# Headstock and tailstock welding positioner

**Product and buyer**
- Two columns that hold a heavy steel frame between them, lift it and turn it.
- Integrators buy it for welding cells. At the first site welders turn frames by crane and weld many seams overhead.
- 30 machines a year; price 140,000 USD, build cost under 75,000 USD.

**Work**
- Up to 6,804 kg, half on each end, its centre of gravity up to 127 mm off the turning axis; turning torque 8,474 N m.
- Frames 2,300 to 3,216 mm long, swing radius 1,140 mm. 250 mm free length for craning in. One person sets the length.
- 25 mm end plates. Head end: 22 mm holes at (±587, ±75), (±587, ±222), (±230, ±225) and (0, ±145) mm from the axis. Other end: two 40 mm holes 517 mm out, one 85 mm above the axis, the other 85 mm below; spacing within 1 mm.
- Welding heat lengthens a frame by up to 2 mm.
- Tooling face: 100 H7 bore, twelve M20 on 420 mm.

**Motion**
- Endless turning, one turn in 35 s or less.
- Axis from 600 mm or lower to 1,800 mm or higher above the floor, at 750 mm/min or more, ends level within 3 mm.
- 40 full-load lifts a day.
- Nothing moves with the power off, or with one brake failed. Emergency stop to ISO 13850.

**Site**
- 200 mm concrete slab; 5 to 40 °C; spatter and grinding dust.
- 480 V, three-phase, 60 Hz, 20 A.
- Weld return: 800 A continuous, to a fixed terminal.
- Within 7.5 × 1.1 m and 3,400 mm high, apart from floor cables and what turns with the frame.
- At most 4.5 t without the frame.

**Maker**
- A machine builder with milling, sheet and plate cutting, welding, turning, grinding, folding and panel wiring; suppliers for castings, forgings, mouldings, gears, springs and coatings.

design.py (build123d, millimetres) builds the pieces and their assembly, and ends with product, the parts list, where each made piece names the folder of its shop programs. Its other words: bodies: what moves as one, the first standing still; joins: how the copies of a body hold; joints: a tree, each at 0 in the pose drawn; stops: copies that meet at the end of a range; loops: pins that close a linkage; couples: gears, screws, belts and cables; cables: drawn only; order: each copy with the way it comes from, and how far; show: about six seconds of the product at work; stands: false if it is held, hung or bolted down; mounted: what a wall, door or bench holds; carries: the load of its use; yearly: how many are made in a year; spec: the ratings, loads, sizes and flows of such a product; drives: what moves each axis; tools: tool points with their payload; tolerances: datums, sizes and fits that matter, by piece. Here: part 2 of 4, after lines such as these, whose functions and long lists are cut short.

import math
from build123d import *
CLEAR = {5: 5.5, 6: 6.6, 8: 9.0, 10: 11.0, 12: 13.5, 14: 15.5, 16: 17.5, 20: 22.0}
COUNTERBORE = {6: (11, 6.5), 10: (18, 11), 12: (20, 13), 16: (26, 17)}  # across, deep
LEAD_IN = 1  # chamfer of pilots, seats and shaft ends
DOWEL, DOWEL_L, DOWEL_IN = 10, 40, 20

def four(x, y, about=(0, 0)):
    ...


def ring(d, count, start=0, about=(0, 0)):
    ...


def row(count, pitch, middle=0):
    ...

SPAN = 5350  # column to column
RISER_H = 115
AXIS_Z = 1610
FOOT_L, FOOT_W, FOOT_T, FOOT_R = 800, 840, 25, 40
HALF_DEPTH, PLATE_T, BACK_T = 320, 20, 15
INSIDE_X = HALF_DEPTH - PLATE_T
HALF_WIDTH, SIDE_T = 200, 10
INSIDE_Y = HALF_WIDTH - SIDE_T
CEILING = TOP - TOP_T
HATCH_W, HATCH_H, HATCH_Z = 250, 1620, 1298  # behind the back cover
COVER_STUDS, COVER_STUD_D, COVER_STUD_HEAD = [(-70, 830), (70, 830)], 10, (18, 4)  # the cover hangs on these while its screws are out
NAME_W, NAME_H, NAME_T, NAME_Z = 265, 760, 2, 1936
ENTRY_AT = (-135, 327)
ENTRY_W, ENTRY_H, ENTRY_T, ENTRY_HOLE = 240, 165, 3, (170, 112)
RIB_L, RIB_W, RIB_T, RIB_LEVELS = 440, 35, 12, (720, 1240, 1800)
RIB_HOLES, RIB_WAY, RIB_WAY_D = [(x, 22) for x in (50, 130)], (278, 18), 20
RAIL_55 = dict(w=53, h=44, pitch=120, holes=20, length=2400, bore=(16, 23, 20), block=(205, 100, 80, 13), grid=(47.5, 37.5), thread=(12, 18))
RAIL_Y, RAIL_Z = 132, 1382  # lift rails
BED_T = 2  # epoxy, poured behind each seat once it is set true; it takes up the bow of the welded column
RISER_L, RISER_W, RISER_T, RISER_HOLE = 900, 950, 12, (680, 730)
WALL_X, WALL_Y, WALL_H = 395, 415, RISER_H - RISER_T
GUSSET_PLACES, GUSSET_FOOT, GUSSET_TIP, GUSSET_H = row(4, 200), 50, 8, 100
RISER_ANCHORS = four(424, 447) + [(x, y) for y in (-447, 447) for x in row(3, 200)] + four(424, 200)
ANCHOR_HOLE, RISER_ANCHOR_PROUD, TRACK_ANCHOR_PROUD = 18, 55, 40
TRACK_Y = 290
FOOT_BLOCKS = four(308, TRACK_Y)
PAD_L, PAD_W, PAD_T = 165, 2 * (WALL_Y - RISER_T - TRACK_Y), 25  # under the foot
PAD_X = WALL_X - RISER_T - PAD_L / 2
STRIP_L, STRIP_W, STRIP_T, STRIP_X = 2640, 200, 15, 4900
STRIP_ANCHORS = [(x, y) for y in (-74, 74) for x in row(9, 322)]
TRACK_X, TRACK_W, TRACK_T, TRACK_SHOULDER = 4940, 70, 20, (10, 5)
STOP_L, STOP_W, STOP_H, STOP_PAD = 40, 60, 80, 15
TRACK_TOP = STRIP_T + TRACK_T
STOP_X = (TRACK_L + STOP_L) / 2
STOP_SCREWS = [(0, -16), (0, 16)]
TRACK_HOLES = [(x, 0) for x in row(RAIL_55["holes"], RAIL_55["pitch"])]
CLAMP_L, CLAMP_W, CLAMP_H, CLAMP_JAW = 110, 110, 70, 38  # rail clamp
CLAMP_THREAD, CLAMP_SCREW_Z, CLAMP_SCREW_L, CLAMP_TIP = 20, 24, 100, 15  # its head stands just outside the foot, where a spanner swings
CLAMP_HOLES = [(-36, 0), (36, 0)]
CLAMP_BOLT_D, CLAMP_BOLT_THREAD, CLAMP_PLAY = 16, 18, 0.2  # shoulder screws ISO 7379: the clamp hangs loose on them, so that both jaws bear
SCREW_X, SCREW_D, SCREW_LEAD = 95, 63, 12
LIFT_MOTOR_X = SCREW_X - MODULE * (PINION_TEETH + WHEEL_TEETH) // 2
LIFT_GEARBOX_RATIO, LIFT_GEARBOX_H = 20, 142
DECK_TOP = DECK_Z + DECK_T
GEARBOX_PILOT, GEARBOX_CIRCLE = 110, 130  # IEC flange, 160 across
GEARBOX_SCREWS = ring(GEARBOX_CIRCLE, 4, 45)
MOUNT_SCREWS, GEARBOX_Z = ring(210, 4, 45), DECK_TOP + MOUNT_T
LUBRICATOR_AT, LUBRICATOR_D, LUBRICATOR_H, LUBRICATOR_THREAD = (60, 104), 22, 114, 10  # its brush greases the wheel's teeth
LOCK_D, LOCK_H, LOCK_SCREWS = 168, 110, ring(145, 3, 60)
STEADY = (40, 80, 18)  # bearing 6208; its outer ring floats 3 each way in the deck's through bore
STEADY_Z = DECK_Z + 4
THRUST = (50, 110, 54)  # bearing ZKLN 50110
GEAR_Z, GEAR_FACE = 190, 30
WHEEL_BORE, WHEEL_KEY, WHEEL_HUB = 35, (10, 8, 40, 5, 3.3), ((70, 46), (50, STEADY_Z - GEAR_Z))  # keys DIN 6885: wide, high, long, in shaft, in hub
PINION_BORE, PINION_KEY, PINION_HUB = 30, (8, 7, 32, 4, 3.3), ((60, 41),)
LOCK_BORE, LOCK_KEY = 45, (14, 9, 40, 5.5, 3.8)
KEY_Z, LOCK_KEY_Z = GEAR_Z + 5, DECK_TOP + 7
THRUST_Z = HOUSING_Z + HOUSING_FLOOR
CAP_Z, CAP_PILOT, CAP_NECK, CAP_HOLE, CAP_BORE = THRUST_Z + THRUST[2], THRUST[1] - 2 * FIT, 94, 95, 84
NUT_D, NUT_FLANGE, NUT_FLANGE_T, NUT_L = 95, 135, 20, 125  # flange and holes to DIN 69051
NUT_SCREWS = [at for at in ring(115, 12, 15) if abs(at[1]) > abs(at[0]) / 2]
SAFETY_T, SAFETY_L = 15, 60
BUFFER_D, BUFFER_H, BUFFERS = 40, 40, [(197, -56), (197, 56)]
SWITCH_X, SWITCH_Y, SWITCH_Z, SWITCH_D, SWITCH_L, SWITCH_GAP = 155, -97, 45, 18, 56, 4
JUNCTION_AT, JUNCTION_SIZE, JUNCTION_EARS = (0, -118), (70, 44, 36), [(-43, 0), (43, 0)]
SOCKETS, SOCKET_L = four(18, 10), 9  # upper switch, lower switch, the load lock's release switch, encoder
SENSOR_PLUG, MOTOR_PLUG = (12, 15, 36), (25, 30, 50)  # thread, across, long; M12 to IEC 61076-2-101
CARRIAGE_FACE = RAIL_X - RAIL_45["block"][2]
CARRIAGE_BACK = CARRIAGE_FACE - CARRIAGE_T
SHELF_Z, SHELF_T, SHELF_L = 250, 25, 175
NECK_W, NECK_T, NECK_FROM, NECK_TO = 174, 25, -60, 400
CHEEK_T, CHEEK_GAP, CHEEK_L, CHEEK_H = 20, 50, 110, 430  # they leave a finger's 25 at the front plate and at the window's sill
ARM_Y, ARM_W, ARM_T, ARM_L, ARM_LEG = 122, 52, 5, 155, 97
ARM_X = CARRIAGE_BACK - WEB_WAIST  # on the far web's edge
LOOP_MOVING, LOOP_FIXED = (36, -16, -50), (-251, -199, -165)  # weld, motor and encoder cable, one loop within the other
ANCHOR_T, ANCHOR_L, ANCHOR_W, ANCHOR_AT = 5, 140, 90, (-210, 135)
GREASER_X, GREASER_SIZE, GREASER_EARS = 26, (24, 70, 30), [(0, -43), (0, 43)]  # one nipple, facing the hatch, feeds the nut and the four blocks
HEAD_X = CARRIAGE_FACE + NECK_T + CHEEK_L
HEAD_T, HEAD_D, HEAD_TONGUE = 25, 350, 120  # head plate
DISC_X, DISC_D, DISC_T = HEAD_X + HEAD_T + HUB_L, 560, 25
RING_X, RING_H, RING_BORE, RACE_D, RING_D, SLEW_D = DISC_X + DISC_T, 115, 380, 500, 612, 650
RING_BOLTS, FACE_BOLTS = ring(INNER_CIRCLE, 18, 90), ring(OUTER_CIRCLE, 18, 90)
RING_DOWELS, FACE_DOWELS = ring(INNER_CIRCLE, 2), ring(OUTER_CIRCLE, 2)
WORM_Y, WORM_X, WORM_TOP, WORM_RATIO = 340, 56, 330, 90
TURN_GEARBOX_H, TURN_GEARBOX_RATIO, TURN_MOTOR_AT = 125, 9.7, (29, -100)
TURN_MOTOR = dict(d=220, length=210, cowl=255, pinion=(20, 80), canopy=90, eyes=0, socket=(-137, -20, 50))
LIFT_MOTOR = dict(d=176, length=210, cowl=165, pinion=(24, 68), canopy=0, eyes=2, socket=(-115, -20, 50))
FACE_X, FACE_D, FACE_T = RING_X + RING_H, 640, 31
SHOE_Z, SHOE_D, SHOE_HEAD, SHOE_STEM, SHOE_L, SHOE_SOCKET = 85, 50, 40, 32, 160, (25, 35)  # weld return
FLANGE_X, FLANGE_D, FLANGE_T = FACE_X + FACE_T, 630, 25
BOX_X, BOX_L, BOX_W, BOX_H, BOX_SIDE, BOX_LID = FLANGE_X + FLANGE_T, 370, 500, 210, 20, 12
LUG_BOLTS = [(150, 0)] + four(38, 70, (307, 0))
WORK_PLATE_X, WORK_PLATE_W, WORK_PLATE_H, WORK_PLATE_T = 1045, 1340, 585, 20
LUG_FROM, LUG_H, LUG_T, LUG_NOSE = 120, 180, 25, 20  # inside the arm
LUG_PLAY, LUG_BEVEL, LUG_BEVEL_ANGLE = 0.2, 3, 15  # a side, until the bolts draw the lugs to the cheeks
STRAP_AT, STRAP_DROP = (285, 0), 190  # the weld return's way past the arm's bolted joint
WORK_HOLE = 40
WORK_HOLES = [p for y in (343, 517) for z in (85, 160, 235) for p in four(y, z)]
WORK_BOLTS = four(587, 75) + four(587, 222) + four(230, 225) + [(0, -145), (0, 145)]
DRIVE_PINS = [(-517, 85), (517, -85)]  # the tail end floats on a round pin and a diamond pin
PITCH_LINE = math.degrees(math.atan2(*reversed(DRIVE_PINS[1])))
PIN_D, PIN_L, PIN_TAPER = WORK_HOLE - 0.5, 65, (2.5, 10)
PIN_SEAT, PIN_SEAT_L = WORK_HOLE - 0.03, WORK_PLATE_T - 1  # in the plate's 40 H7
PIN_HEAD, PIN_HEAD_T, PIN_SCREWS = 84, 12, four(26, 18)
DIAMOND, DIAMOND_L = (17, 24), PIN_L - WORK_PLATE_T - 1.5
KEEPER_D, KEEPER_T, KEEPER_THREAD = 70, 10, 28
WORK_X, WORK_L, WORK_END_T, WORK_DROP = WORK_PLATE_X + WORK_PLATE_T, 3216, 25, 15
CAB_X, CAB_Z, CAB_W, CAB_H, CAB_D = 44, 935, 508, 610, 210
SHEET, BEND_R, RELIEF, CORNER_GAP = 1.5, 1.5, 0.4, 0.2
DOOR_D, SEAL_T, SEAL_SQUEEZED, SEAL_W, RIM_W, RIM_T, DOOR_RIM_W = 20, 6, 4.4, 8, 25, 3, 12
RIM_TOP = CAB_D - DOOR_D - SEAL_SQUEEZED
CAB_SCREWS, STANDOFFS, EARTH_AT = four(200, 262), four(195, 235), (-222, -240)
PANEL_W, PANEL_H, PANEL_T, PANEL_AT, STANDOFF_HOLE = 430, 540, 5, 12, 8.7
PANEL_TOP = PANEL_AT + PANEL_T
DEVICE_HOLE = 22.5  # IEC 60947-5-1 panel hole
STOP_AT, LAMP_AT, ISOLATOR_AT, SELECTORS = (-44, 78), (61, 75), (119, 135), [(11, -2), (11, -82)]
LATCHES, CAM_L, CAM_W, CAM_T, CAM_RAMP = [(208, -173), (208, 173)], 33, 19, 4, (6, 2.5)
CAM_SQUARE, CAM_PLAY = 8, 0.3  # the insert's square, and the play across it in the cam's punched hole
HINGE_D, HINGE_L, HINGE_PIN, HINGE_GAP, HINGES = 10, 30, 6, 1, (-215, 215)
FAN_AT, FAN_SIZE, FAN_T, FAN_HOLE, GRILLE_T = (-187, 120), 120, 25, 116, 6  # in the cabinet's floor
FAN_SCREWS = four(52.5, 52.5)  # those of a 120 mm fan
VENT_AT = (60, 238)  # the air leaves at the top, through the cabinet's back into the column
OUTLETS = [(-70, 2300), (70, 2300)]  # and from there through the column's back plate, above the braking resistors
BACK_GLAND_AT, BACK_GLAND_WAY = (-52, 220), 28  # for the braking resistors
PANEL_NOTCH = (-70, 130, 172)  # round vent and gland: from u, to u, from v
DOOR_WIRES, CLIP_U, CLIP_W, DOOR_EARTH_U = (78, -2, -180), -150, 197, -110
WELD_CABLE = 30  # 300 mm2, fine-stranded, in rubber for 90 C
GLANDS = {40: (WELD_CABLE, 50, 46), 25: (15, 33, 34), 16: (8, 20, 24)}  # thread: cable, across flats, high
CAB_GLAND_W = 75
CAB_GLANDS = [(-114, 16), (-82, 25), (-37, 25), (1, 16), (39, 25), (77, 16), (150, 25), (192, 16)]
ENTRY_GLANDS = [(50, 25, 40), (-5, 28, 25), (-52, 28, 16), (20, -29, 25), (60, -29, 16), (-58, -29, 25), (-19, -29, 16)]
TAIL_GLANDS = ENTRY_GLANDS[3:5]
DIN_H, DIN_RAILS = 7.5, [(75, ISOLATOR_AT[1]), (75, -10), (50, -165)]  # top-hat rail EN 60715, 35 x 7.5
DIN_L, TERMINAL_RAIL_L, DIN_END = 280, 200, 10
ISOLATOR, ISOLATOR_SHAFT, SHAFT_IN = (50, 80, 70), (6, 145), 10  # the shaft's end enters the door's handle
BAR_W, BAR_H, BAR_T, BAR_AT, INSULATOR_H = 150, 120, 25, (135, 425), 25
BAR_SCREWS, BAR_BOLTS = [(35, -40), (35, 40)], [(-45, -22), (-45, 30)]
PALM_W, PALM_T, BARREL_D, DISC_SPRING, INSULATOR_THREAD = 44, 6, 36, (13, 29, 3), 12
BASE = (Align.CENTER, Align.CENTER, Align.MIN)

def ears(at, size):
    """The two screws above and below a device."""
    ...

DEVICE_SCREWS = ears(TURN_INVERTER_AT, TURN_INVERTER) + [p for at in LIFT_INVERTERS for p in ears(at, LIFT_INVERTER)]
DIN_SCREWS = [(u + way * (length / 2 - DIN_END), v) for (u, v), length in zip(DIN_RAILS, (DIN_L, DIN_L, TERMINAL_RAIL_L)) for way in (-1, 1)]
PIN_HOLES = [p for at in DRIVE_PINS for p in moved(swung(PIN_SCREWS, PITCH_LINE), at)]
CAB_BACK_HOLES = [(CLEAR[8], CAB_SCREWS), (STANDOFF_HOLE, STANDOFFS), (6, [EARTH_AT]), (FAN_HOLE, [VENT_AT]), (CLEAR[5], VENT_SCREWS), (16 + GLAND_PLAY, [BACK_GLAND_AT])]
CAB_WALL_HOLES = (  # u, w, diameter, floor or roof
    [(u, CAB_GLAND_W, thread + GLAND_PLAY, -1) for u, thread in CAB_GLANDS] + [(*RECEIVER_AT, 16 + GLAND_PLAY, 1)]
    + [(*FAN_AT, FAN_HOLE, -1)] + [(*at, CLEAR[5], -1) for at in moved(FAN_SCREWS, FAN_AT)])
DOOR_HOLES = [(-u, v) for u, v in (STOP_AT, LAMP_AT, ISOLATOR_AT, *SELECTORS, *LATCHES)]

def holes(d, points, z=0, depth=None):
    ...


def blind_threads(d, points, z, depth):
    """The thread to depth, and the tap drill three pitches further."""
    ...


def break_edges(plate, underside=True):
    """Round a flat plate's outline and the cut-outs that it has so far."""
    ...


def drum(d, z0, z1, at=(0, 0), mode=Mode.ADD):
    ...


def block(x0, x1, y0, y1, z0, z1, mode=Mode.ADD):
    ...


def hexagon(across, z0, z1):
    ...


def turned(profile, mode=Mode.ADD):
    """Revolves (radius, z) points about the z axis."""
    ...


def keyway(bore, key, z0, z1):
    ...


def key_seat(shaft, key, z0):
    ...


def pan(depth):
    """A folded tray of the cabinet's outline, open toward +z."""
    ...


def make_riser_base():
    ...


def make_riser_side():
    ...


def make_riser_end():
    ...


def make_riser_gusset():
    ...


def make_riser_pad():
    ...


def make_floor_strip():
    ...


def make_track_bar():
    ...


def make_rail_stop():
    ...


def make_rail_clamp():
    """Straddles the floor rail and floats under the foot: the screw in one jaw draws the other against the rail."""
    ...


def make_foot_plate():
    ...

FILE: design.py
def make_work_lug():
    """Measured from the flange, as the cheek is; the face on top goes against the cheek."""
    with BuildPart() as lug:
        with BuildSketch() as outline:
            with Locations((LUG_FROM, 0)):
                Rectangle(WORK_PLATE_X - BOX_X - LUG_FROM, LUG_H, align=(Align.MIN, Align.CENTER))
            chamfer(outline.vertices().group_by(Axis.X)[0], LUG_NOSE)
        extrude(amount=LUG_T)
        with BuildSketch(Plane.XZ):  # lead-in
            Polygon((LUG_FROM, LUG_T - LUG_BEVEL), (LUG_FROM + LUG_BEVEL / math.tan(math.radians(LUG_BEVEL_ANGLE)), LUG_T), (LUG_FROM, LUG_T), align=None)
        extrude(amount=LUG_H, both=True, mode=Mode.SUBTRACT)
        holes(16, LUG_BOLTS)
    return lug.part


def work_plate(plate):
    with BuildSketch() as outline:
        RectangleRounded(WORK_PLATE_W, WORK_PLATE_H, 6)
    extrude(outline.sketch, amount=WORK_PLATE_T)
    holes(WORK_HOLE, WORK_HOLES)
    holes(CLEAR[20], WORK_BOLTS)
    break_edges(plate)


def make_work_plate():
    with BuildPart() as plate:
        work_plate(plate)
        holes(12, [STRAP_AT])
    return plate.part


def make_tail_work_plate():
    """Two of its holes are bored to H7 for the pins."""
    with BuildPart() as plate:
        work_plate(plate)
        holes(8, PIN_HOLES)
    return plate.part


PIN_PROFILE = [(PIN_SEAT / 2, PIN_HEAD_T), (PIN_SEAT / 2, PIN_HEAD_T + PIN_SEAT_L - LEAD_IN), (PIN_D / 2, PIN_HEAD_T + PIN_SEAT_L),
               (PIN_D / 2, PIN_HEAD_T + PIN_L - PIN_TAPER[1]), (PIN_D / 2 - PIN_TAPER[0], PIN_HEAD_T + PIN_L)]


def pin_body():
    turned([(0, 0), (PIN_HEAD / 2 - LEAD_IN, 0), (PIN_HEAD / 2, LEAD_IN), (PIN_HEAD / 2, PIN_HEAD_T), *PIN_PROFILE, (0, PIN_HEAD_T + PIN_L)])
    holes(CLEAR[8], PIN_SCREWS)
    blind_threads(12, [(0, 0)], PIN_HEAD_T + PIN_L, KEEPER_THREAD)


def make_drive_pin():
    """Hardened, ground and greased; the work slides on it as it grows with the heat of welding."""
    with BuildPart() as pin:
        pin_body()
    return pin.part


def make_diamond_pin():
    """Relieved toward the round pin, which lies along x."""
    with BuildPart() as pin:
        pin_body()
        with BuildSketch(Plane.XY.offset(PIN_HEAD_T + PIN_L - DIAMOND_L)):
            Circle(PIN_D)
            Polygon((DIAMOND[0], 0), (0, DIAMOND[1]), (-DIAMOND[0], 0), (0, -DIAMOND[1]), align=None, mode=Mode.SUBTRACT)
        extrude(amount=DIAMOND_L, mode=Mode.SUBTRACT)
    return pin.part


def make_pin_keeper():
    """Bolted to a pin's tip behind the work's end plate, so that the work can't leave the pin if the tailstock rolls back."""
    with BuildPart() as keeper:
        Cylinder(KEEPER_D / 2, KEEPER_T, align=BASE)
        holes(CLEAR[12], [(0, 0)])
    return keeper.part


# ================================================================ cabinet
def make_cabinet():
    with BuildPart() as cabinet:
        pan(RIM_TOP - RIM_T)
        for d, points in CAB_BACK_HOLES:
            holes(d, points)
        for u, w, d, way in CAB_WALL_HOLES:
            with Locations(Plane((u, way * CAB_H / 2, w), z_dir=(0, way, 0))):
                Hole(d / 2, 2 * SHEET)
    return cabinet.part


def make_cabinet_rim():
    """The seal's land; the latches' cams bear on its back."""
    with BuildPart() as rim:
        with BuildSketch():
            RectangleRounded(CAB_W, CAB_H, 2)
            RectangleRounded(CAB_W - 2 * RIM_W, CAB_H - 2 * RIM_W, 6, mode=Mode.SUBTRACT)
        extrude(amount=RIM_T)
    return rim.part


def make_door_seal():
    with BuildPart() as seal:
        with BuildSketch():
            RectangleRounded(CAB_W, CAB_H, 2)
            RectangleRounded(CAB_W - 2 * SEAL_W, CAB_H - 2 * SEAL_W, 6, mode=Mode.SUBTRACT)
        extrude(amount=SEAL_T)
    return seal.part


def make_cabinet_door():
    """Its outer face lies on z = 0, so that u runs along -x."""
    with BuildPart() as door:
        pan(DOOR_D)
        holes(DEVICE_HOLE, DOOR_HOLES)
    return door.part


def make_door_rim():
    """Lies flush in the door's edge and presses the seal."""
    with BuildPart() as rim:
        with BuildSketch():
            RectangleRounded(CAB_W - 2 * SHEET, CAB_H - 2 * SHEET, 2)
            RectangleRounded(CAB_W - 2 * DOOR_RIM_W, CAB_H - 2 * DOOR_RIM_W, 6, mode=Mode.SUBTRACT)
        extrude(amount=RIM_T)
    return rim.part


def make_mounting_plate():
    with BuildPart() as plate:
        with BuildSketch():
            RectangleRounded(PANEL_W, PANEL_H, 6)
            with Locations((PANEL_NOTCH[0], PANEL_NOTCH[2])):
                RectangleRounded(PANEL_NOTCH[1] - PANEL_NOTCH[0], PANEL_H, 6, align=Align.MIN, mode=Mode.SUBTRACT)
        extrude(amount=PANEL_T)
        holes(CLEAR[6], STANDOFFS)
        holes(5, DEVICE_SCREWS + DIN_SCREWS)
    return plate.part


def make_terminal_bar():
    with BuildPart() as bar:
        Box(BAR_W, BAR_H, BAR_T, align=BASE)
        holes(CLEAR[8], BAR_SCREWS)
        holes(12, BAR_BOLTS)
    return bar.part


# ================================================================ standard parts
def shank(d, length):
    turned([(0, 0), (0, -length), (d / 2 - 0.6, -length), (d / 2, 0.6 - length), (d / 2, 0)])


def socket(across, z0, z1):
    with BuildSketch(Plane.XY.offset(z0)) as key:
        RegularPolygon(across / 2, 6, major_radius=False)
    extrude(key.sketch, amount=z1 - z0, mode=Mode.SUBTRACT)


def make_cap_screw(d, length):  # ISO 4762
    head, key = {5: (8.5, 4), 6: (10, 5), 8: (13, 6), 10: (16, 8), 12: (18, 10), 14: (21, 12), 16: (24, 14)}[d]
    with BuildPart() as screw:
        turned([(0, 0), (head / 2, 0), (head / 2, 0.9 * d), (0.44 * head, d), (0, d)])
        shank(d, length)
        socket(key, 0.45 * d, d)
    return screw.part


def make_hex_bolt(d, length):  # ISO 4017
    across, high = {8: (13, 5.3), 10: (16, 6.4), 12: (18, 7.5), 16: (24, 10), 20: (30, 12.5)}[d]
    with BuildPart() as bolt:
        hexagon(across, 0, high)
        shank(d, length)
    return bolt.part


def make_button_screw(d, length):  # ISO 7380
    head, high, key = {5: (9.5, 2.75, 3), 6: (10.5, 3.3, 4), 8: (14, 4.4, 5)}[d]
    with BuildPart() as screw:
        with BuildSketch(Plane.XZ):
            with BuildLine():
                Polyline((0.24 * head, high), (0, high), (0, 0), (head / 2, 0), (head / 2, 0.15 * high))
                RadiusArc((head / 2, 0.15 * high), (0.24 * head, high), -0.55 * head)
            make_face()
        revolve(axis=Axis.Z)
        shank(d, length)
        socket(key, 0.4 * high, high)
    return screw.part


def make_nut(d, across, high):
    with BuildPart() as nut:
        hexagon(across, 0, high)
        holes(d, [(0, 0)])
    return nut.part


def make_sleeve(bore, d, length):
    with BuildPart() as sleeve:
        drum(d, 0, length)
        holes(bore, [(0, 0)])
    return sleeve.part


def make_dowel():  # ISO 2338
    with BuildPart() as dowel:
        drum(DOWEL, 0, DOWEL_L)
        chamfer(dowel.edges().filter_by(GeomType.CIRCLE), 1)
    return dowel.part


def make_key(key):  # DIN 6885 A; it lies along z from 0, its floor on x = 0
    with BuildPart() as feather:
        with BuildSketch(Plane.YZ):
            with Locations((0, key[2] / 2)):
                SlotOverall(key[2], key[0], rotation=90)
        extrude(amount=key[1])
    return feather.part


def make_stud(d, length):
    with BuildPart() as stud:
        drum(d, 0, length)
    return stud.part


def make_clamp_screw():
    """Its brass tip is on z = 0."""
    with BuildPart() as screw:
        turned([(0, 0), (CLAMP_TIP / 2, 0), (CLAMP_TIP / 2, 3), (CLAMP_THREAD / 2, 5), (CLAMP_THREAD / 2, CLAMP_SCREW_L), (0, CLAMP_SCREW_L)])
        hexagon(30, CLAMP_SCREW_L, CLAMP_SCREW_L + 12.5)
    return screw.part


def make_clamp_bolt():
    """The shoulder stands on z = 0."""
    under_head = FOOT_T + CLAMP_PLAY
    with BuildPart() as screw:
        shank(12, CLAMP_BOLT_THREAD)
        drum(CLAMP_BOLT_D, 0, under_head)
        drum(24, under_head, under_head + 11)
        socket(8, under_head + 5, under_head + 11)
    return screw.part


def make_cover_stud():
    (head, high), neck = COVER_STUD_HEAD, BACK_T + 1
    with BuildPart() as stud:
        drum(COVER_STUD_D, 0, neck)
        drum(head, neck, neck + high)
    return stud.part


def make_hoist_eye():  # DIN 580 M10
    with BuildPart() as eye:
        drum(25, 0, 8)
        with Locations(Plane.XZ * Pos(0, 22.5)):
            Torus(17.5, 5)
        shank(10, 17)
    return eye.part


def make_lubricator():
    with BuildPart() as lubricator:
        drum(LUBRICATOR_D, 0, LUBRICATOR_H)
        shank(LUBRICATOR_THREAD, 12)
        drum(8, GEAR_Z + GEAR_FACE + 0.5 - DECK_TOP, -12)  # brush
    return lubricator.part


def make_stop_pad():
    with BuildPart() as pad:
        Box(STOP_PAD, STOP_W, STOP_PAD, align=BASE)
    return pad.part


def make_floor_anchor(grip, proud):
    """A wedge anchor with its nut and washer."""
    with BuildPart() as anchor:
        drum(16, -grip, proud)  # the rest of its length is in the concrete
        drum(30, 0, 3)
        hexagon(24, 3, 18)
    return anchor.part


def rail_outline(rail, gap=0.0):
    w, h, groove = rail["w"] / 2 + gap, rail["h"], 6
    half = [(w, 0), (w, 0.25 * h + gap), (w - groove, 0.25 * h + 4 + gap), (w - groove, 0.6 * h - 4 - gap), (w, 0.6 * h - gap), (w, h - 2 + gap), (w - 2, h + gap)]
    return half + [(-y, z) for y, z in reversed(half)]


def make_rail(rail):
    through, head, deep = rail["bore"]
    with BuildPart() as bar:
        with BuildSketch(Plane.YZ):
            Polygon(*rail_outline(rail), align=None)
        extrude(amount=rail["length"] / 2, both=True)
        with Locations(*[(x, 0, rail["h"]) for x in row(rail["holes"], rail["pitch"])]):
            CounterBoreHole(through / 2, head / 2, deep)
    return bar.part


def make_guide_block(rail):
    """It stands as on its rail, whose base is on z = 0."""
    length, wide, high, under = rail["block"]
    with BuildPart() as runner:
        block(-length / 2, length / 2, -wide / 2 + 1, wide / 2 - 1, under, high - 2)  # end caps and seals
        block(21 - length / 2, length / 2 - 21, -wide / 2, wide / 2, under, high)
        with BuildSketch(Plane.YZ):
            Polygon(*rail_outline(rail, 0.03), align=None)
        extrude(amount=length, both=True, mode=Mode.SUBTRACT)
        holes(rail["thread"][0], four(*rail["grid"]), high, rail["thread"][1])
    return runner.part


def race(d, z0, z1, gap=0.0):
    """The line between two rings of a bearing, with the balls as a ridge on the inner one."""
    z, ridge = (z0 + z1) / 2, min((z1 - z0) / 4, 10)
    return [(d / 2 + gap, z0), (d / 2 + gap, z - ridge), (d / 2 + gap + ridge, z), (d / 2 + gap, z + ridge), (d / 2 + gap, z1)]


def make_inner_ring(size):
    bore, d, wide = size
    with BuildPart() as inner:
        turned([(bore / 2, wide), (bore / 2, 0), *race(0.58 * bore + 0.42 * d, 0, wide)])
    return inner.part


def make_outer_ring(size):
    bore, d, wide = size
    with BuildPart() as outer:
        turned([*race(0.58 * bore + 0.42 * d, 0, wide, 0.04), (d / 2, wide), (d / 2, 0)])
    return outer.part


def make_ball_screw():
    """Rolled, with machined ends; its z is the height over the floor."""
    with BuildPart() as screw:
        steps = [(WHEEL_BORE, GEAR_Z + 1), (STEADY[0], STEADY_Z + 1), (LOCK_BORE, STEADY_Z + STEADY[2]), (SCREW_D, DECK_TOP + LOCK_H + 15), (THRUST[0], THRUST_Z), (0, CAP_Z + 24)]
        for (d, z0), (_, z1) in zip(steps, steps[1:]):
            drum(d, z0, z1)
        ends = screw.faces().filter_by(Plane.XY).sort_by(Axis.Z)
        chamfer(ends[0].edges() + ends[-1].edges(), LEAD_IN)
        key_seat(WHEEL_BORE, WHEEL_KEY, KEY_Z)
        key_seat(LOCK_BORE, LOCK_KEY, LOCK_KEY_Z)
        holes(10, [(0, 0)], GEAR_Z + 1, 24)
    return screw.part


def make_ball_nut():
    """The flange's upper face is on z = 0."""
    with BuildPart() as nut:
        turned([(0, -NUT_FLANGE_T), (NUT_FLANGE / 2, -NUT_FLANGE_T), (NUT_FLANGE / 2, 0), (NUT_D / 2 - 0.02, 0),
                (NUT_D / 2 - 0.02, NUT_L - NUT_FLANGE_T - 2), (NUT_D / 2 - 2, NUT_L - NUT_FLANGE_T), (0, NUT_L - NUT_FLANGE_T)])
        holes(SCREW_D + 0.1, [(0, 0)])
        holes(CLEAR[12], NUT_SCREWS, -NUT_FLANGE_T / 2, NUT_FLANGE_T / 2)
    return nut.part


def make_safety_nut():
    """Runs clear of the thread until the balls fail."""
    with BuildPart() as nut:
        drum(NUT_FLANGE, -SAFETY_T, 0)
        drum(85, -SAFETY_L, -SAFETY_T)
        holes(SCREW_D + 1, [(0, 0)])
        holes(CLEAR[12], NUT_SCREWS)
    return nut.part


def make_lock_nut():
    with BuildPart() as nut:
        drum(72, 0, 20)
        holes(THRUST[0], [(0, 0)])
        with Locations((0, 0, 10)), PolarLocations(36, 4):
            Box(6, 6, 20, mode=Mode.SUBTRACT)
    return nut.part


def make_load_lock():
    with BuildPart() as magnet:
        turned([(36, 0), (LOCK_D / 2, 0), (LOCK_D / 2, LOCK_H - 4), (LOCK_D / 2 - 4, LOCK_H), (36, LOCK_H), (36, 32), (62, 32), (62, 20), (36, 20)])
        holes(8, LOCK_SCREWS, 0, 18)
    return magnet.part


def make_load_lock_rotor():
    with BuildPart() as rotor:
        drum(71.9, 3, 52)
        drum(123, 20.2, 31.8)
        holes(LOCK_BORE, [(0, 0)])
        keyway(LOCK_BORE, LOCK_KEY, 0, 52)
    return rotor.part


def make_lift_gearbox():
    with BuildPart() as case:
        turned([(20, -4), (GEARBOX_PILOT / 2 - 1, -4), (GEARBOX_PILOT / 2, -3), (GEARBOX_PILOT / 2, 0), (80, 0), (80, 20), (66, 24), (66, 126), (85, 130),
                (85, LIFT_GEARBOX_H), (15, LIFT_GEARBOX_H), (15, 110), (56, 110), (56, 40), (20, 40)])
        holes(8, GEARBOX_SCREWS, 0, 16)
    return case.part


def make_lift_gearbox_shaft():
    """The planet carrier and its shaft."""
    end, shoulder = GEAR_Z + 1 - GEARBOX_Z, GEAR_Z + PINION_HUB[0][1] - GEARBOX_Z
    with BuildPart() as shaft:
        turned([(0, end), (PINION_BORE / 2 - 1, end), (PINION_BORE / 2, end + 1), (PINION_BORE / 2, shoulder), (19.96, shoulder), (19.96, 40.05),
                (55, 40.05), (55, 109.95), (13, 109.95), (13, 70), (0, 70)])
        key_seat(PINION_BORE, PINION_KEY, KEY_Z - GEARBOX_Z)
        holes(10, [(0, 0)], end, 24)
    return shaft.part


def make_stator(motor):
    """Flange, finned frame with the windings, end shields, and the terminal box on -x."""
    r, length = motor["d"] / 2, motor["length"]
    with BuildPart() as stator:
        drum(2 * r - 10, 0, 14)
        drum(2 * r - 30, 14, length)
        with Locations((0, 0, 24)), PolarLocations(r - 11, 28):
            Box(14, 4, length - 24, align=BASE)
        *socket_at, floor = motor["socket"]
        block(-r - 55, 18 - r, -55, 55, floor, floor + 115)
        drum(MOTOR_PLUG[0], floor - SOCKET_L, floor, socket_at)
        for k in range(motor["eyes"]):  # lifting eyes
            with BuildSketch(Plane.XZ.rotated((0, 0, 180 * k))):
                with Locations((r - 2, length - 20)):
                    SlotCenterToCenter(16, 36)
                with Locations((r + 8, length - 20)):
                    Circle(9, mode=Mode.SUBTRACT)
            extrude(amount=4, both=True)
        drum(r + 1, 24, length - 24, mode=Mode.SUBTRACT)
        holes(28, [(0, 0)])
    return stator.part


def make_rotor(motor):
    """Pinion, shaft, core, brake disc and fan."""
    r, length = motor["d"] / 2, motor["length"]
    with BuildPart() as rotor:
        drum(motor["pinion"][0], -motor["pinion"][1], 0)
        drum(27.92, 0, length + 100)
        drum(r, 24.05, length - 24.05)
        drum(1.1 * r, length + 12.2, length + 21.8)
        drum(1.6 * r, length + 72, length + 76)
        with Locations((0, 0, length + 76)), PolarLocations(0.45 * r, 6):
            Box(0.7 * r, 3, 20, align=BASE)
        drum(11.92, length + 100, length + motor["cowl"] - 12)
    return rotor.part


def make_motor_brake(motor):
    r = motor["d"] / 2
    with BuildPart() as brake:
        turned([(15, 0), (0.72 * r, 0), (0.72 * r, 66), (15, 66), (15, 22), (0.56 * r, 22), (0.56 * r, 12), (15, 12)])
    return brake.part


def make_motor_encoder():
    """It hangs under the cowl's roof, from z = 0 down."""
    with BuildPart() as encoder:
        drum(58, -46, 0)
        holes(12, [(0, 0)], -46, 40)
    return encoder.part


def encoder_socket(motor):
    """On the fan cowl's wall."""
    return Plane((-motor["d"] / 2, 0, motor["cowl"] - 25), z_dir=(-1, 0, 0))


def make_fan_cowl(motor):
    r, high, canopy = motor["d"] / 2, motor["cowl"], motor["canopy"]
    with BuildPart() as cowl:
        turned([(r - 6, 0), (r - 4, 0), (r, 12), (r, high - 8), (r - 8, high), (0, high), (0, high - 2), (r - 9, high - 2), (r - 2, high - 9), (r - 2, 12)])
        holes(0.22 * r, ring(1.3 * r, 12), high, 4)
        with Locations(encoder_socket(motor)):
            drum(SENSOR_PLUG[0], -1, SOCKET_L)
        if canopy:
            with Locations(*[(x, y, high) for x, y in ring(0.8 * r, 3)]):
                Cylinder(5, canopy - 1, align=BASE)
            with BuildSketch(Plane.XZ):
                with BuildLine():
                    for wall in (0, 2):
                        Line((r + 12 - wall, high), (r + 12 - wall, high + canopy - 45))
                        RadiusArc((r + 12 - wall, high + canopy - 45), (r - 33, high + canopy - wall), wall - 45)
                        Line((r - 33, high + canopy - wall), (0, high + canopy - wall))
                    Line((r + 10, high), (r + 12, high))
                    Line((0, high + canopy - 2), (0, high + canopy))
                make_face()
            revolve(axis=Axis.Z)
    return cowl.part


WORM = Plane((WORM_Y, 0, WORM_X), x_dir=(0, 0, 1), z_dir=(0, 1, 0))  # in the slew drive; its axes are the machine's
WORM_KEY = (10, 8, 60, 5, 3.3)
WORM_FLANGE_T = 20


def fixed_ring():
    turned([(RING_BORE / 2, RING_H - 12), (RING_BORE / 2, 0), (RACE_D / 2, 0), *race(RACE_D, 14, RING_H - 12)])


def ring_holes(bolts, dowels, z):
    holes(16, bolts, z, 34)
    holes(DOWEL, dowels, z, DOWEL_IN)


def make_slew_housing():
    """The inner ring with the case of wheel and worm; the mounting face is on z = 0."""
    r = SLEW_D / 2
    with BuildPart() as housing:
        turned([(RACE_D / 2, 0), (r - 32, 0), (r - 20, 4), (r - 8, 16), (r, 20), (r, 92), (r - 5, 96), (r - 5, 103), (RACE_D / 2, 103)])
        with Locations(WORM):
            drum(108, -210, WORM_TOP - WORM_FLANGE_T)
            drum(96, -224, -210)
            drum(160, WORM_TOP - WORM_FLANGE_T, WORM_TOP)
            drum(8, -238, -224)  # grease nipple
            drum(70, -70, 70, mode=Mode.SUBTRACT)
            drum(45, -190, WORM_TOP, mode=Mode.SUBTRACT)
            holes(GEARBOX_PILOT, [(0, 0)], WORM_TOP, 5)
            holes(CLEAR[8], GEARBOX_SCREWS, WORM_TOP - WORM_FLANGE_T / 2, WORM_FLANGE_T / 2)
        drum(RING_D + 6, 12, RING_H, mode=Mode.SUBTRACT)
        fixed_ring()
        ring_holes(RING_BOLTS, RING_DOWELS, 0)
    return housing.part


def make_turning_ring():
    with BuildPart() as wheel:
        turned([*race(RACE_D, 14, RING_H - 12, 0.05), (RACE_D / 2 + 0.05, RING_H), (RING_D / 2, RING_H), (RING_D / 2, 14)])
        ring_holes(FACE_BOLTS, FACE_DOWELS, RING_H)
    return wheel.part


def make_idler_inner_ring():
    with BuildPart() as inner:
        fixed_ring()
        ring_holes(RING_BOLTS, RING_DOWELS, 0)
    return inner.part


def make_slew_worm():
    with BuildPart() as worm:
        drum(44.92, -189, WORM_TOP - 10)
        drum(2 * WORM_Y - RING_D - 1, -69.95, 69.95)
        drum(35, WORM_TOP - 10, WORM_TOP + 80)
        chamfer(worm.faces().sort_by(Axis.Z)[-1].edges(), LEAD_IN)
        block(12, 17.5 + 3, -WORM_KEY[0] / 2, WORM_KEY[0] / 2, WORM_TOP + 12, WORM_TOP + 12 + WORM_KEY[2])
    return worm.part


def make_turn_gearbox():
    with BuildPart() as case:
        with BuildSketch():
            SlotCenterPoint((TURN_MOTOR_AT[0] / 2, TURN_MOTOR_AT[1] / 2), TURN_MOTOR_AT, 210)
        extrude(amount=TURN_GEARBOX_H)
        chamfer(case.faces().sort_by(Axis.Z)[0].edges(), 8)
        drum(GEARBOX_PILOT, -4, 0)
        drum(192, 45, 90, mode=Mode.SUBTRACT)
        drum(60, -4, 110, mode=Mode.SUBTRACT)
        drum(30, 40, TURN_GEARBOX_H, TURN_MOTOR_AT, Mode.SUBTRACT)
        holes(8, GEARBOX_SCREWS, 0, 16)
    return case.part


def make_turn_gearbox_shaft():
    with BuildPart() as shaft:
        drum(59.92, -3, 109)
        drum(187, 45.05, 89.95)
        holes(35, [(0, 0)])
        keyway(35, WORM_KEY, -3, 109)
    return shaft.part


def make_buffer():
    with BuildPart() as buffer:
        drum(BUFFER_D, 0, BUFFER_H)
        fillet(buffer.edges().sort_by(Axis.Z)[-1], 6)
        shank(8, 20)
    return buffer.part


def make_limit_switch():
    """The sensing face is on z = 0."""
    with BuildPart() as switch:
        drum(SWITCH_D, -46, 0)
        drum(12, -SWITCH_L, -46)
    return switch.part


def make_eared_box(size, screws, ear=3):
    """A device that is screwed to a plate by two ears."""
    with BuildPart() as device:
        Box(*size, align=BASE)
        chamfer(device.faces().sort_by(Axis.Z)[-1].edges(), 2)
        with Locations(*screws):
            Box(18, 18, ear, align=BASE)
        holes(CLEAR[5], screws)
    return device.part


def make_junction_box():
    with BuildPart() as box:
        add(make_eared_box(JUNCTION_SIZE, JUNCTION_EARS))
        for at in SOCKETS:
            drum(SENSOR_PLUG[0], JUNCTION_SIZE[2], JUNCTION_SIZE[2] + SOCKET_L, at)
    return box.part


def make_grease_distributor():
    with BuildPart() as distributor:
        add(make_eared_box(GREASER_SIZE, GREASER_EARS))
        with Locations(Plane((-GREASER_SIZE[0] / 2, 0, GREASER_SIZE[2] - 8), z_dir=(-1, 0, 0))):
            drum(6.5, 0, 12)  # nipple DIN 71412
    return distributor.part


def make_plug(size):
    """A keyed round plug; its coupling nut stands on z = 0."""
    thread, d, length = size
    with BuildPart() as plug:
        turned([(0, 0), (d / 2, 0), (d / 2, 0.35 * length), (0.42 * d, 0.35 * length), (0.42 * d, 0.7 * length), (0.3 * d, length), (0, length)])
        holes(thread, [(0, 0)], 0, SOCKET_L + 1)
    return plug.part


def make_inverter(size):
    wide, high, deep = size
    with BuildPart() as inverter:
        add(make_eared_box(size, ears((0, 0), size)))
        with Locations(*[(u, 0, 23) for u in row(int(wide / 12), 10)]):  # heat sink
            Box(6, high, 34, mode=Mode.SUBTRACT)
        block(-25, 25, high / 2 - 70, high / 2 - 15, deep, deep + 4)  # keypad
    return inverter.part


def make_din_rail(length):
    with BuildPart() as rail:
        with BuildSketch(Plane.YZ):
            half = [(13.5, 0), (13.5, DIN_H - 1), (17.5, DIN_H - 1), (17.5, DIN_H), (12.5, DIN_H), (12.5, 1)]
            Polygon(*half, *[(-y, z) for y, z in reversed(half)], align=None)
        extrude(amount=length / 2, both=True)
        holes(CLEAR[5], [(way * (length / 2 - DIN_END), 0) for way in (-1, 1)])
    return rail.part


def make_din_device(wide, high, deep, ways=1, stepped=True):
    """It clips over the rail's flanges, whose top is on z = 0."""
    with BuildPart() as device:
        block(-wide / 2, wide / 2, -high / 2, high / 2, 0, 0.7 * deep if stepped else deep)
        block(-wide / 2, wide / 2, -high / 4, high / 4, 0, deep)
        if ways > 1:
            with Locations(*[(u, 0, deep) for u in row(ways - 1, wide / ways)]):
                Box(1, high, 6, mode=Mode.SUBTRACT)
        for way in (-1, 1):
            block(-wide / 2, wide / 2, way * 17.5, way * 19, -3, 0)
            block(-wide / 2, wide / 2, way * 17, way * 19, -3, -1)
    return device.part


def make_isolator():
    half = ISOLATOR_SHAFT[0] / 2 + 0.02
    with BuildPart() as switch:
        add(make_din_device(*ISOLATOR))
        block(-half, half, -half, half, 10, ISOLATOR[2], Mode.SUBTRACT)
    return switch.part


def make_isolator_shaft():
    """Its end is on z = 0."""
    with BuildPart() as shaft:
        Box(ISOLATOR_SHAFT[0], *ISOLATOR_SHAFT, align=(Align.CENTER, Align.CENTER, Align.MAX))
    return shaft.part


def make_gland(thread):
    cable, across, high = GLANDS[thread]
    with BuildPart() as gland:
        hexagon(across, 0, 6)
        drum(thread, -13, 14)
        hexagon(across, 14, high - 8)
        turned([(0, high - 8), (across / 2, high - 8), (across / 2 - 4, high), (0, high)])
        holes(cable + 0.5, [(0, 0)])
    return gland.part


def make_door_device(profile):
    """A 22 mm operator, its shoulder on z = 0."""
    with BuildPart() as device:
        turned([(0, -16), (11, -16), (11, 0), *profile])
    return device.part


def make_selector():
    with BuildPart() as selector:
        add(make_door_device([(15, 0), (15, 8), (12, 12), (0, 12)]))
        block(-4, 4, -13, 13, 12, 26)
    return selector.part


def make_key_switch():
    with BuildPart() as switch:
        add(make_door_device([(15, 0), (15, 8), (12, 12), (10, 20), (0, 20)]))
        block(-1, 1, -4, 4, 2, 20, Mode.SUBTRACT)
    return switch.part

def make_switch_key():
    with BuildPart() as key:
        with BuildSketch(Plane.YZ):
            with Locations((0, 2)):
                Rectangle(8, 22, align=(Align.CENTER, Align.MIN))
            with Locations((0, 32)):
                Circle(11)
            with Locations((0, 37)):
                Circle(2.5, mode=Mode.SUBTRACT)
        extrude(amount=1, both=True)
    return key.part


def make_isolator_bezel():
    with BuildPart() as bezel:
        add(make_door_device([(35, 0), (35, 10), (30, 16), (0, 16)]))
        drum(12, -16, SHAFT_IN - 14, mode=Mode.SUBTRACT)
    return bezel.part


def make_isolator_handle():
    with BuildPart() as handle:
        drum(36, 0, 26)
        with BuildSketch(Plane.XY.offset(14)):
            with Locations((0, -10)):
                SlotOverall(95, 26, rotation=90)
        extrude(amount=26)
        fillet(handle.faces().sort_by(Axis.Z)[-1].edges(), 6)
    return handle.part


def make_contact_block(wide, high, deep):
    """It screws onto an operator from behind the door, from z = 0 down."""
    with BuildPart() as contacts:
        block(-wide / 2, wide / 2, -high / 2, high / 2, -deep, 0)
        holes(22, [(0, 0)], 0, 18)
    return contacts.part


def make_legend():
    with BuildPart() as legend:
        with BuildSketch():
            with Locations((0, 11)):
                RectangleRounded(32, 54, 3)
        extrude(amount=SHEET)
        holes(DEVICE_HOLE, [(0, 0)])
    return legend.part


CAM_Z = RIM_TOP - RIM_T - CAB_D  # the cam's face, from the door's


def make_latch_housing():
    with BuildPart() as housing:
        turned([(6, -18), (11, -18), (11, 0), (14, 0), (14, 3), (12, 6), (6, 6), (6, -2), (7.5, -2), (7.5, -6), (6, -6)])
        with BuildSketch(Plane.XY.offset(-6)):  # the insert's lug swings a quarter turn in here
            Circle(9.5)
            Polygon((0, -1.5), (10, -1.5), (10, 10), (-1.5, 10), (-1.5, 0), align=None, mode=Mode.INTERSECT)
        extrude(amount=4, mode=Mode.SUBTRACT)
    return housing.part


def make_latch_insert():
    with BuildPart() as insert:
        drum(11.9, CAM_Z, 6)
        drum(14.9, -5.95, -2.05)
        block(0, 9, -1.5, 1.5, -5.95, -2.05)
        with Locations((0, 0, CAM_Z - CAM_T + 0.2)):
            Box(CAM_SQUARE, CAM_SQUARE, CAM_T - 0.2, align=BASE)
        block(-6, 6, -1, 1, 3, 6, Mode.SUBTRACT)
        holes(5, [(0, 0)], CAM_Z, 9)
    return insert.part


def make_latch_cam():
    with BuildPart() as cam:
        with BuildSketch():
            SlotCenterPoint(((CAM_L - CAM_W / 2) / 2, 0), (0, 0), CAM_W)
        extrude(amount=-CAM_T)
        land = cam.faces().sort_by(Axis.Z)[-1]
        chamfer(land.edges(), *CAM_RAMP, reference=land)  # the ramp that draws the door onto its seal
        with Locations((0, 0, -CAM_T)):
            Box(CAM_SQUARE + CAM_PLAY, CAM_SQUARE + CAM_PLAY, CAM_T, align=BASE, mode=Mode.SUBTRACT)
    return cam.part


def make_hinge_half(way):
    """A weld-on hinge along z: the lower half (-1) grips the pin, the upper (1) turns on it."""
    with BuildPart() as half:
        drum(HINGE_D, min(0, HINGE_L * way), max(0, HINGE_L * way))
        block(HINGE_D / 2 - 3, HINGE_D / 2, 0, -22 * way, 0, HINGE_L * way)
        block(HINGE_D / 2, HINGE_D / 2 + HINGE_GAP, -7 * way, -22 * way, 0, HINGE_L * way)
        holes(HINGE_PIN + 0.1 * (way > 0), [(0, 0)])
    return half.part


def make_hinge_pin():
    """Its head keeps the latched door from being lifted off."""
    with BuildPart() as pin:
        drum(HINGE_PIN, 2 - HINGE_L, HINGE_L + 0.3)
        drum(HINGE_D - 1, HINGE_L + 0.3, HINGE_L + 3)
    return pin.part


def make_receiver():
    with BuildPart() as receiver:
        Box(36, 36, 55, align=BASE)
        fillet(receiver.edges().filter_by(Axis.Z), 6)
        shank(16, 12)
    return receiver.part


def make_fan():
    with BuildPart() as fan:
        with BuildSketch():
            RectangleRounded(FAN_SIZE, FAN_SIZE, 3)
            Circle(FAN_HOLE / 2, mode=Mode.SUBTRACT)
        extrude(amount=FAN_T)
        drum(44, 3, FAN_T)
        with Locations((0, 0, FAN_T - 1.5)), PolarLocations(FAN_HOLE / 4, 4):  # struts
            Box(FAN_HOLE / 2 + 2, 3, 3)
        with Locations((0, 0, 12)), PolarLocations(38, 7):  # blades
            Box(36, 22, 1.2, rotation=(45, 0, 0))
        holes(5, FAN_SCREWS)
    return fan.part


def make_fan_grille():
    with BuildPart() as grille:
        with BuildSketch():
            RectangleRounded(FAN_SIZE, FAN_SIZE, 3)
            with Locations(*[(u, 0) for u in row(12, 8)]):
                SlotOverall(FAN_SIZE - 8, 6.5, rotation=90, mode=Mode.SUBTRACT)
        extrude(amount=GRILLE_T)
        holes(CLEAR[5], FAN_SCREWS)
    return grille.part


def make_cable_clamp():
    """The wire runs along x."""
    high = CAB_D - SHEET - CLIP_W
    with BuildPart() as clamp:
        Box(19, 19, 3, align=BASE)
        Box(8, 10, high + 5, align=BASE)
        with Locations(Plane((0, 0, high), z_dir=(1, 0, 0))):
            Hole(6.2 / 2)
    return clamp.part


def make_insulator():
    with BuildPart() as insulator:
        hexagon(30, 0, INSULATOR_H)
        shank(8, SIDE_T)
        holes(8, [(0, 0)], INSULATOR_H, INSULATOR_THREAD)
    return insulator.part


def make_cable_lug():
    """The palm lies on z = 0; the barrel points to -x."""
    with BuildPart() as lug:
        block(-34, 17, -PALM_W / 2, PALM_W / 2, 0, PALM_T)
        with Locations(Plane((-30, 0, BARREL_D / 2), z_dir=(-1, 0, 0))):
            drum(BARREL_D, 0, 42)
            holes(WELD_CABLE + 0.5, [(0, 0)], 42, 36)
        holes(13, [(0, 0)])
    return lug.part


def make_workpiece():
    """The customer's welded frame; its origin is in the middle of the end that the headstock holds, on the axis."""
    z, posts, bars, stacks = -WORK_DROP, row(5, 696, 1690), (775, 2825), (925, 2690)
    with BuildPart() as work:
        with BuildSketch(Plane.YZ, Plane.YZ.offset(WORK_L - WORK_END_T)):  # end plates with lifting holes
            with Locations((0, z)):
                Polygon((930, -640), (930, 640), (735, 765), (-735, 765), (-930, 640), (-930, -640), (-735, -765), (735, -765), align=None)
            with Locations(*four(675, 705, (0, z))):
                Circle(30, mode=Mode.SUBTRACT)
        extrude(amount=WORK_END_T)
        with Locations(Plane.YZ):
            holes(CLEAR[20], WORK_BOLTS, 0, 30)
        with Locations(Plane.YZ.offset(WORK_L)):
            holes(WORK_HOLE, [(-y, h) for y, h in DRIVE_PINS], 0, 30)
        with Locations(*[(x, 0, z + h) for x in (-30, WORK_L + 30) for h in (-490, 490)]):  # end flanges
            Box(60, 1860, 20)
        with Locations(*[(x, 0, z + h) for x in (-6, WORK_L + 6) for h in (-630, 630)]):
            Box(12, 600, 270)
        with BuildSketch(Plane.YZ.offset(WORK_END_T)):  # long rails
            with Locations(*four(810, 502, (0, z)), *four(820, 604, (0, z))):
                RectangleRounded(120, 104, 12)
        extrude(amount=WORK_L - 2 * WORK_END_T)
        with BuildSketch(Plane.YZ.offset(150)):  # middle beam
            for wide, z0, z1 in ((600, 50, 195), (560, 30, 50), (700, -10, 30), (640, -240, -10), (600, -400, -240)):
                with Locations((0, z + (z0 + z1) / 2)):
                    Rectangle(wide, z1 - z0)
        extrude(amount=WORK_L - 150 - WORK_END_T)
        with BuildSketch(*[Plane.XY.offset(z + h - 10) for h in (-575, -490, 490, 575)]):  # corner plates
            with Locations(*[(x, y) for x in (225, WORK_L - 125) for y in (-655, 655)]):
                RectangleRounded(590, 660, 50)
        extrude(amount=20)
        with Locations(*[(x, 0, z + h) for x in posts for h in (-420, 230)]):  # cross members
            Box(90, 1480, 70)
        with Locations(*[((a + b) / 2, y, z + h) for a, b in zip(bars, stacks) for y in (-710, 710) for h in (-467, 467)]):
            Box(290, 140, 24)
        with BuildSketch(Plane.XY.offset(z - 460)):  # posts, clamping bars and the cores of the spring stacks
            with Locations(*[(x, y) for x in posts for y in (-805, 805)]):
                RectangleRounded(98, 150, 12)
            with Locations(*[(x, y) for x in bars for y in (-702, 702)]):
                Rectangle(110, 25)
            with Locations(*[(x, y) for x in stacks for y in (-700, 700)]):
                Circle(30)
        extrude(amount=920)
        with Locations(*[(x, y, h) for x in stacks for y in (-700, 700) for h in row(20, 44, z)]):
            Cylinder(62, 20)
    return work.part


# ================================================================ places
HEAD, TAIL = Location(), Location((SPAN, 0, 0), (0, 0, 180))
COLUMNS = (HEAD, TAIL)
UP, DOWN, AHEAD, BEHIND, NEAR, FAR = (0, 0, 1), (0, 0, -1), (1, 0, 0), (-1, 0, 0), (0, -1, 0), (0, 1, 0)
FLIP = Rot(180, 0, 0)


def across(x, z=0):
    """For a plate that faces the work: its x is the column's y, its y is up."""
    return Location(Plane((x, 0, z), x_dir=FAR, z_dir=AHEAD))


def along(y, x=0, z=0):
    """For a plate that faces -y: its x is the column's x, its y is up."""
    return Location(Plane((x, y, z), x_dir=AHEAD, z_dir=NEAR))


def on(place, points, z=0):
    return [place * Pos(x, y, z) for x, y in points]


def under(place, points, z=0):
    return [place * Pos(x, y, z) * FLIP for x, y in points]


def both(*places):
    return [column * place for column in COLUMNS for place in places]


def level(z, x=0):
    return Pos(x, 0, z)


def cab(u, v, w):
    return CAB_X + u, -HALF_WIDTH - w, CAB_Z + v


SIDES = [Rot(0, 0, 0), Rot(0, 0, 180)]
RISER_SIDES = [turn * along(RISER_T - WALL_Y, 0, RISER_T) for turn in SIDES]
RISER_ENDS = [turn * across(WALL_X - RISER_T, RISER_T) for turn in SIDES]
GUSSETS = [Rot(0, 0, 90 * k) * along(y + RISER_T / 2, (WALL_X, WALL_Y)[k % 2], RISER_T) for k in range(4) for y in GUSSET_PLACES]
PADS = [turn * Pos(PAD_X, y, RISER_H - PAD_T) for turn in SIDES for y in (TRACK_Y, -TRACK_Y)]
TRACKS = [Pos(TRACK_X, y, TRACK_TOP) for y in (-TRACK_Y, TRACK_Y)]
STRIPS = [Pos(STRIP_X, y, 0) for y in (-TRACK_Y, TRACK_Y)]
STOPS = [p for track in TRACKS for p in on(track, [(-STOP_X, 0), (STOP_X, 0)], -TRACK_T)]
STOP_PADS = [p for track in TRACKS for p in on(track, [(way * (STOP_X - (STOP_L + STOP_PAD) / 2), 0) for way in (-1, 1)], STOP_H - TRACK_T - STOP_PAD)]
CLAMPS = [Pos(SPAN, 0, RISER_H - CLAMP_PLAY - CLAMP_H) * turn * Pos(0, TRACK_Y, 0) for turn in reversed(SIDES)]
SEATS = [Location(Plane((INSIDE_X - BED_T, way * RAIL_Y, RAIL_Z), x_dir=(0, 0, way), z_dir=BEHIND)) for way in (-1, 1)]  # shoulders outboard
RIBS = [p for z in RIB_LEVELS for p in (Pos(-INSIDE_X, -INSIDE_Y, z), Pos(-INSIDE_X, INSIDE_Y, z + RIB_T) * FLIP)]
COLUMN_EARTH = RIBS[0] * Pos(*RIB_HOLES[0], RIB_T)
OUTSIDES = [along(-HALF_WIDTH), along(HALF_WIDTH) * FLIP]  # the second stands on its head: for round parts
NAMEPLATES = [turn * along(-HALF_WIDTH, 0, NAME_Z) for turn in SIDES]
ENTRY, EXIT = along(-HALF_WIDTH, *ENTRY_AT), along(HALF_WIDTH + ENTRY_T, *ENTRY_AT)
BLANK = Pos(ENTRY_AT[0], HALF_WIDTH, ENTRY_AT[1]) * Rot(-90, 0, 0)
COVER = Rot(0, 0, 180) * across(INSIDE_X + BACK_T, HATCH_Z)
NEAR_WALL = along(-INSIDE_Y)
SCREW, LIFT_DRIVE = level(0, SCREW_X), level(GEARBOX_Z, LIFT_MOTOR_X)
LIFT_STATOR = LIFT_DRIVE * level(LIFT_GEARBOX_H)
LIFT_COWL = LIFT_STATOR * level(LIFT_MOTOR["length"]) * Rot(0, 0, 120)
BRACKETS = [Pos(SWITCH_X, SWITCH_Y, DECK_TOP), Pos(SWITCH_X, -SWITCH_Y, CEILING) * FLIP]
SWITCHES = [bracket * Pos(0, 0, SWITCH_Z) * Rot(0, 90, 0) for bracket in BRACKETS]
SWITCH_FACE = CARRIAGE_BACK - SWITCH_GAP - SWITCH_X
CARRIAGE = across(CARRIAGE_BACK, AXIS_Z)
CHEEK_FACES = (-CHEEK_GAP / 2, CHEEK_GAP / 2 + CHEEK_T)
NECK_CHEEKS = [along(y, CARRIAGE_FACE + NECK_T, AXIS_Z + (NECK_FROM + NECK_TO) / 2) for y in CHEEK_FACES]
HUB_RIBS = [along(y, HEAD_X + HEAD_T, AXIS_Z) for y in CHEEK_FACES]
SHELF = level(AXIS_Z + SHELF_Z, SCREW_X)
GREASER = level(AXIS_Z + SHELF_Z + SHELF_T, GREASER_X)
DISC, RING, FACE, FLANGE, WORK_PLATE = (across(x, AXIS_Z) for x in (DISC_X, RING_X, FACE_X, FLANGE_X, WORK_PLATE_X))
WORM_AXIS = Pos(RING_X + WORM_X, WORM_Y, AXIS_Z)
TURN_DRIVE = WORM_AXIS * level(WORM_TOP)
TURN_STATOR = TURN_DRIVE * Pos(*TURN_MOTOR_AT, TURN_GEARBOX_H)
TURN_COWL = TURN_STATOR * level(TURN_MOTOR["length"])
LIFT_ENCODER_SOCKET, TURN_ENCODER_SOCKET = LIFT_COWL * Location(encoder_socket(LIFT_MOTOR)), TURN_COWL * Location(encoder_socket(TURN_MOTOR))
LIFT_SOCKET, TURN_SOCKET = LIFT_STATOR * Pos(*LIFT_MOTOR["socket"]) * FLIP, TURN_STATOR * Pos(*TURN_MOTOR["socket"]) * FLIP
JUNCTION = Pos(*JUNCTION_AT, DECK_TOP)
HOLDER = RING * Pos(0, SHOE_Z, 0)
CABLE_ARM = Pos(ARM_X, ARM_Y, AXIS_Z) * Rot(0, 180, 0)
ANCHOR_Z = RIB_LEVELS[1] + RIB_T
CHEEKS = [along(y, BOX_X, AXIS_Z) for y in (BOX_SIDE - BOX_W / 2, BOX_W / 2)]
LUGS = [CHEEKS[0] * level(-LUG_PLAY - LUG_T), CHEEKS[1] * level(BOX_SIDE + LUG_PLAY + LUG_T) * FLIP]
PINS = [place * Rot(0, 0, PITCH_LINE) for place in on(TAIL * WORK_PLATE, DRIVE_PINS, -PIN_HEAD_T)]
KEEPERS = [pin * level(PIN_HEAD_T + PIN_L) for pin in PINS]
CAB = along(-HALF_WIDTH, CAB_X, CAB_Z)
DOOR, PANEL = CAB * level(CAB_D), CAB * level(PANEL_TOP)
FAN, VENT = Pos(*cab(FAN_AT[0], -CAB_H / 2, FAN_AT[1])), CAB * Pos(*VENT_AT, SHEET)
OUTLETS_AT = on(Rot(0, 0, 180) * across(INSIDE_X + BACK_T), OUTLETS)
EARTHS = [CAB * Pos(*EARTH_AT, SHEET), DOOR * Pos(DOOR_EARTH_U, DOOR_WIRES[-1], -SHEET) * FLIP]
DINS = on(PANEL, DIN_RAILS)
BAR = along(-HALF_WIDTH - INSULATOR_H, *BAR_AT)
GLAND_PLACES = (  # place, thread, wall
    [(Pos(*cab(u, -CAB_H / 2, CAB_GLAND_W)) * FLIP, thread, SHEET) for u, thread in CAB_GLANDS]
    + [(ENTRY * Pos(x, z, ENTRY_T), thread, ENTRY_T) for x, z, thread in ENTRY_GLANDS]
    + [(Pos(x, ARM_Y, ANCHOR_Z + ANCHOR_T), thread, ANCHOR_T) for x, thread in zip(LOOP_FIXED, GLANDS)]
    + [(Pos(x, ARM_Y, AXIS_Z - ARM_T) * FLIP, thread, ARM_T) for x, thread in zip(LOOP_MOVING, GLANDS)]
    + [(TAIL * ENTRY * Pos(x, z, ENTRY_T), thread, ENTRY_T) for x, z, thread in TAIL_GLANDS]
    + [(EXIT * Pos(x, z) * FLIP, thread, ENTRY_T) for x, z, thread in TAIL_GLANDS]
    + [(CAB * Pos(*BACK_GLAND_AT, SHEET), 16, SHEET)])
GLANDS_AT = {size: [place for place, thread, _ in GLAND_PLACES if thread == size] for size in GLANDS}
GLAND_NUTS_AT = {size: [place * level(-wall) * FLIP for place, thread, wall in GLAND_PLACES if thread == size] for size in GLANDS}
GEAR_ENDS = [level(GEAR_Z, x) * FLIP for x in (LIFT_MOTOR_X, SCREW_X)]
CABLE_LUGS = [place * Rot(0, 0, 90) for place in (BAR * Pos(*BAR_BOLTS[0], BAR_T), FLANGE * Pos(*STRAP_AT, FLANGE_T), WORK_PLATE * Pos(*STRAP_AT) * Rot(0, 180, 0))]
TERMINALS = [lug * level(PALM_T) for lug in CABLE_LUGS] + on(BAR, BAR_BOLTS[1:], BAR_T)  # the shoe's cable, the strap's two ends, and the welder's cable
DIN_DEVICES = dict(contactors=[(0, -39), (0, 8)], fuses=(0, 62), isolator=(0, ISOLATOR_AT[0]), supply=(0, 180),  # rail, u
                   plc=(1, 15), safety=(1, 95), relays=(1, 129), terminals=(2, 50))


def clipped(rail, u):
    return PANEL * Pos(u, DIN_RAILS[rail][1], DIN_H)


if __name__ == "__main__":
    rail_stop, m5x12, m6x10, m5x8 = make_rail_stop(), make_cap_screw(5, 12), make_button_screw(6, 10), make_button_screw(5, 8)
    dowel, turning_ring, legend, encoder, sensor_plug = make_dowel(), make_turning_ring(), make_legend(), make_motor_encoder(), make_plug(SENSOR_PLUG)
    assembly = Compound(children=[
        Location() * make_riser_base(),  # Riser base-1
        *[p * part for part in [make_riser_side()] for p in RISER_SIDES],  # Riser side
        *[p * part for part in [make_riser_end()] for p in RISER_ENDS],  # Riser end
        *[p * part for part in [make_riser_gusset()] for p in GUSSETS],  # Riser gusset
        *[p * part for part in [make_riser_pad()] for p in PADS],  # Riser pad
        *[p * part for part in [make_floor_anchor(RISER_T, RISER_ANCHOR_PROUD)] for p in on(HEAD, RISER_ANCHORS, RISER_T)],  # Riser anchor
        *[p * part for part in [make_floor_strip()] for p in STRIPS],  # Floor strip
        *[p * level(-TRACK_T) * part for part in [make_track_bar()] for p in TRACKS],  # Track bar
        *[p * part for part in [make_floor_anchor(STRIP_T, TRACK_ANCHOR_PROUD)] for strip in STRIPS for p in on(strip, STRIP_ANCHORS, STRIP_T)],  # Track anchor
        *[p * part for part in [make_rail(RAIL_55)] for p in TRACKS],  # Floor rail
        *[p * part for part in [make_cap_screw(14, 40)] for track in TRACKS for p in on(track, TRACK_HOLES, RAIL_55["h"] - RAIL_55["bore"][2])],  # Floor rail screw
        *[p * rail_stop for p in STOPS[::2]],  # Rail stop
        *[p * rail_stop for p in STOPS[1::2]],  # Rear rail stop
        *[p * part for part in [make_cap_screw(12, 80)] for stop in STOPS for p in on(stop, STOP_SCREWS, STOP_H - COUNTERBORE[12][1])],  # Stop screw
        *[p * part for part in [make_stop_pad()] for p in STOP_PADS],  # Stop pad
        *[p * part for part in [make_guide_block(RAIL_55)] for p in on(TAIL, FOOT_BLOCKS, TRACK_TOP)],  # Floor block
        *[p * part for part in [make_rail_clamp()] for p in CLAMPS],  # Rail clamp
        *[p * Pos(0, RAIL_55["w"] / 2, CLAMP_SCREW_Z) * Rot(-90, 0, 0) * part for part in [make_clamp_screw()] for p in CLAMPS],  # Clamp screw
        *[p * part for part in [make_clamp_bolt()] for clamp in CLAMPS for p in on(clamp, CLAMP_HOLES, CLAMP_H)],  # Clamp bolt

        *[p * part for part in [make_foot_plate()] for p in both(level(RISER_H))],  # Foot plate
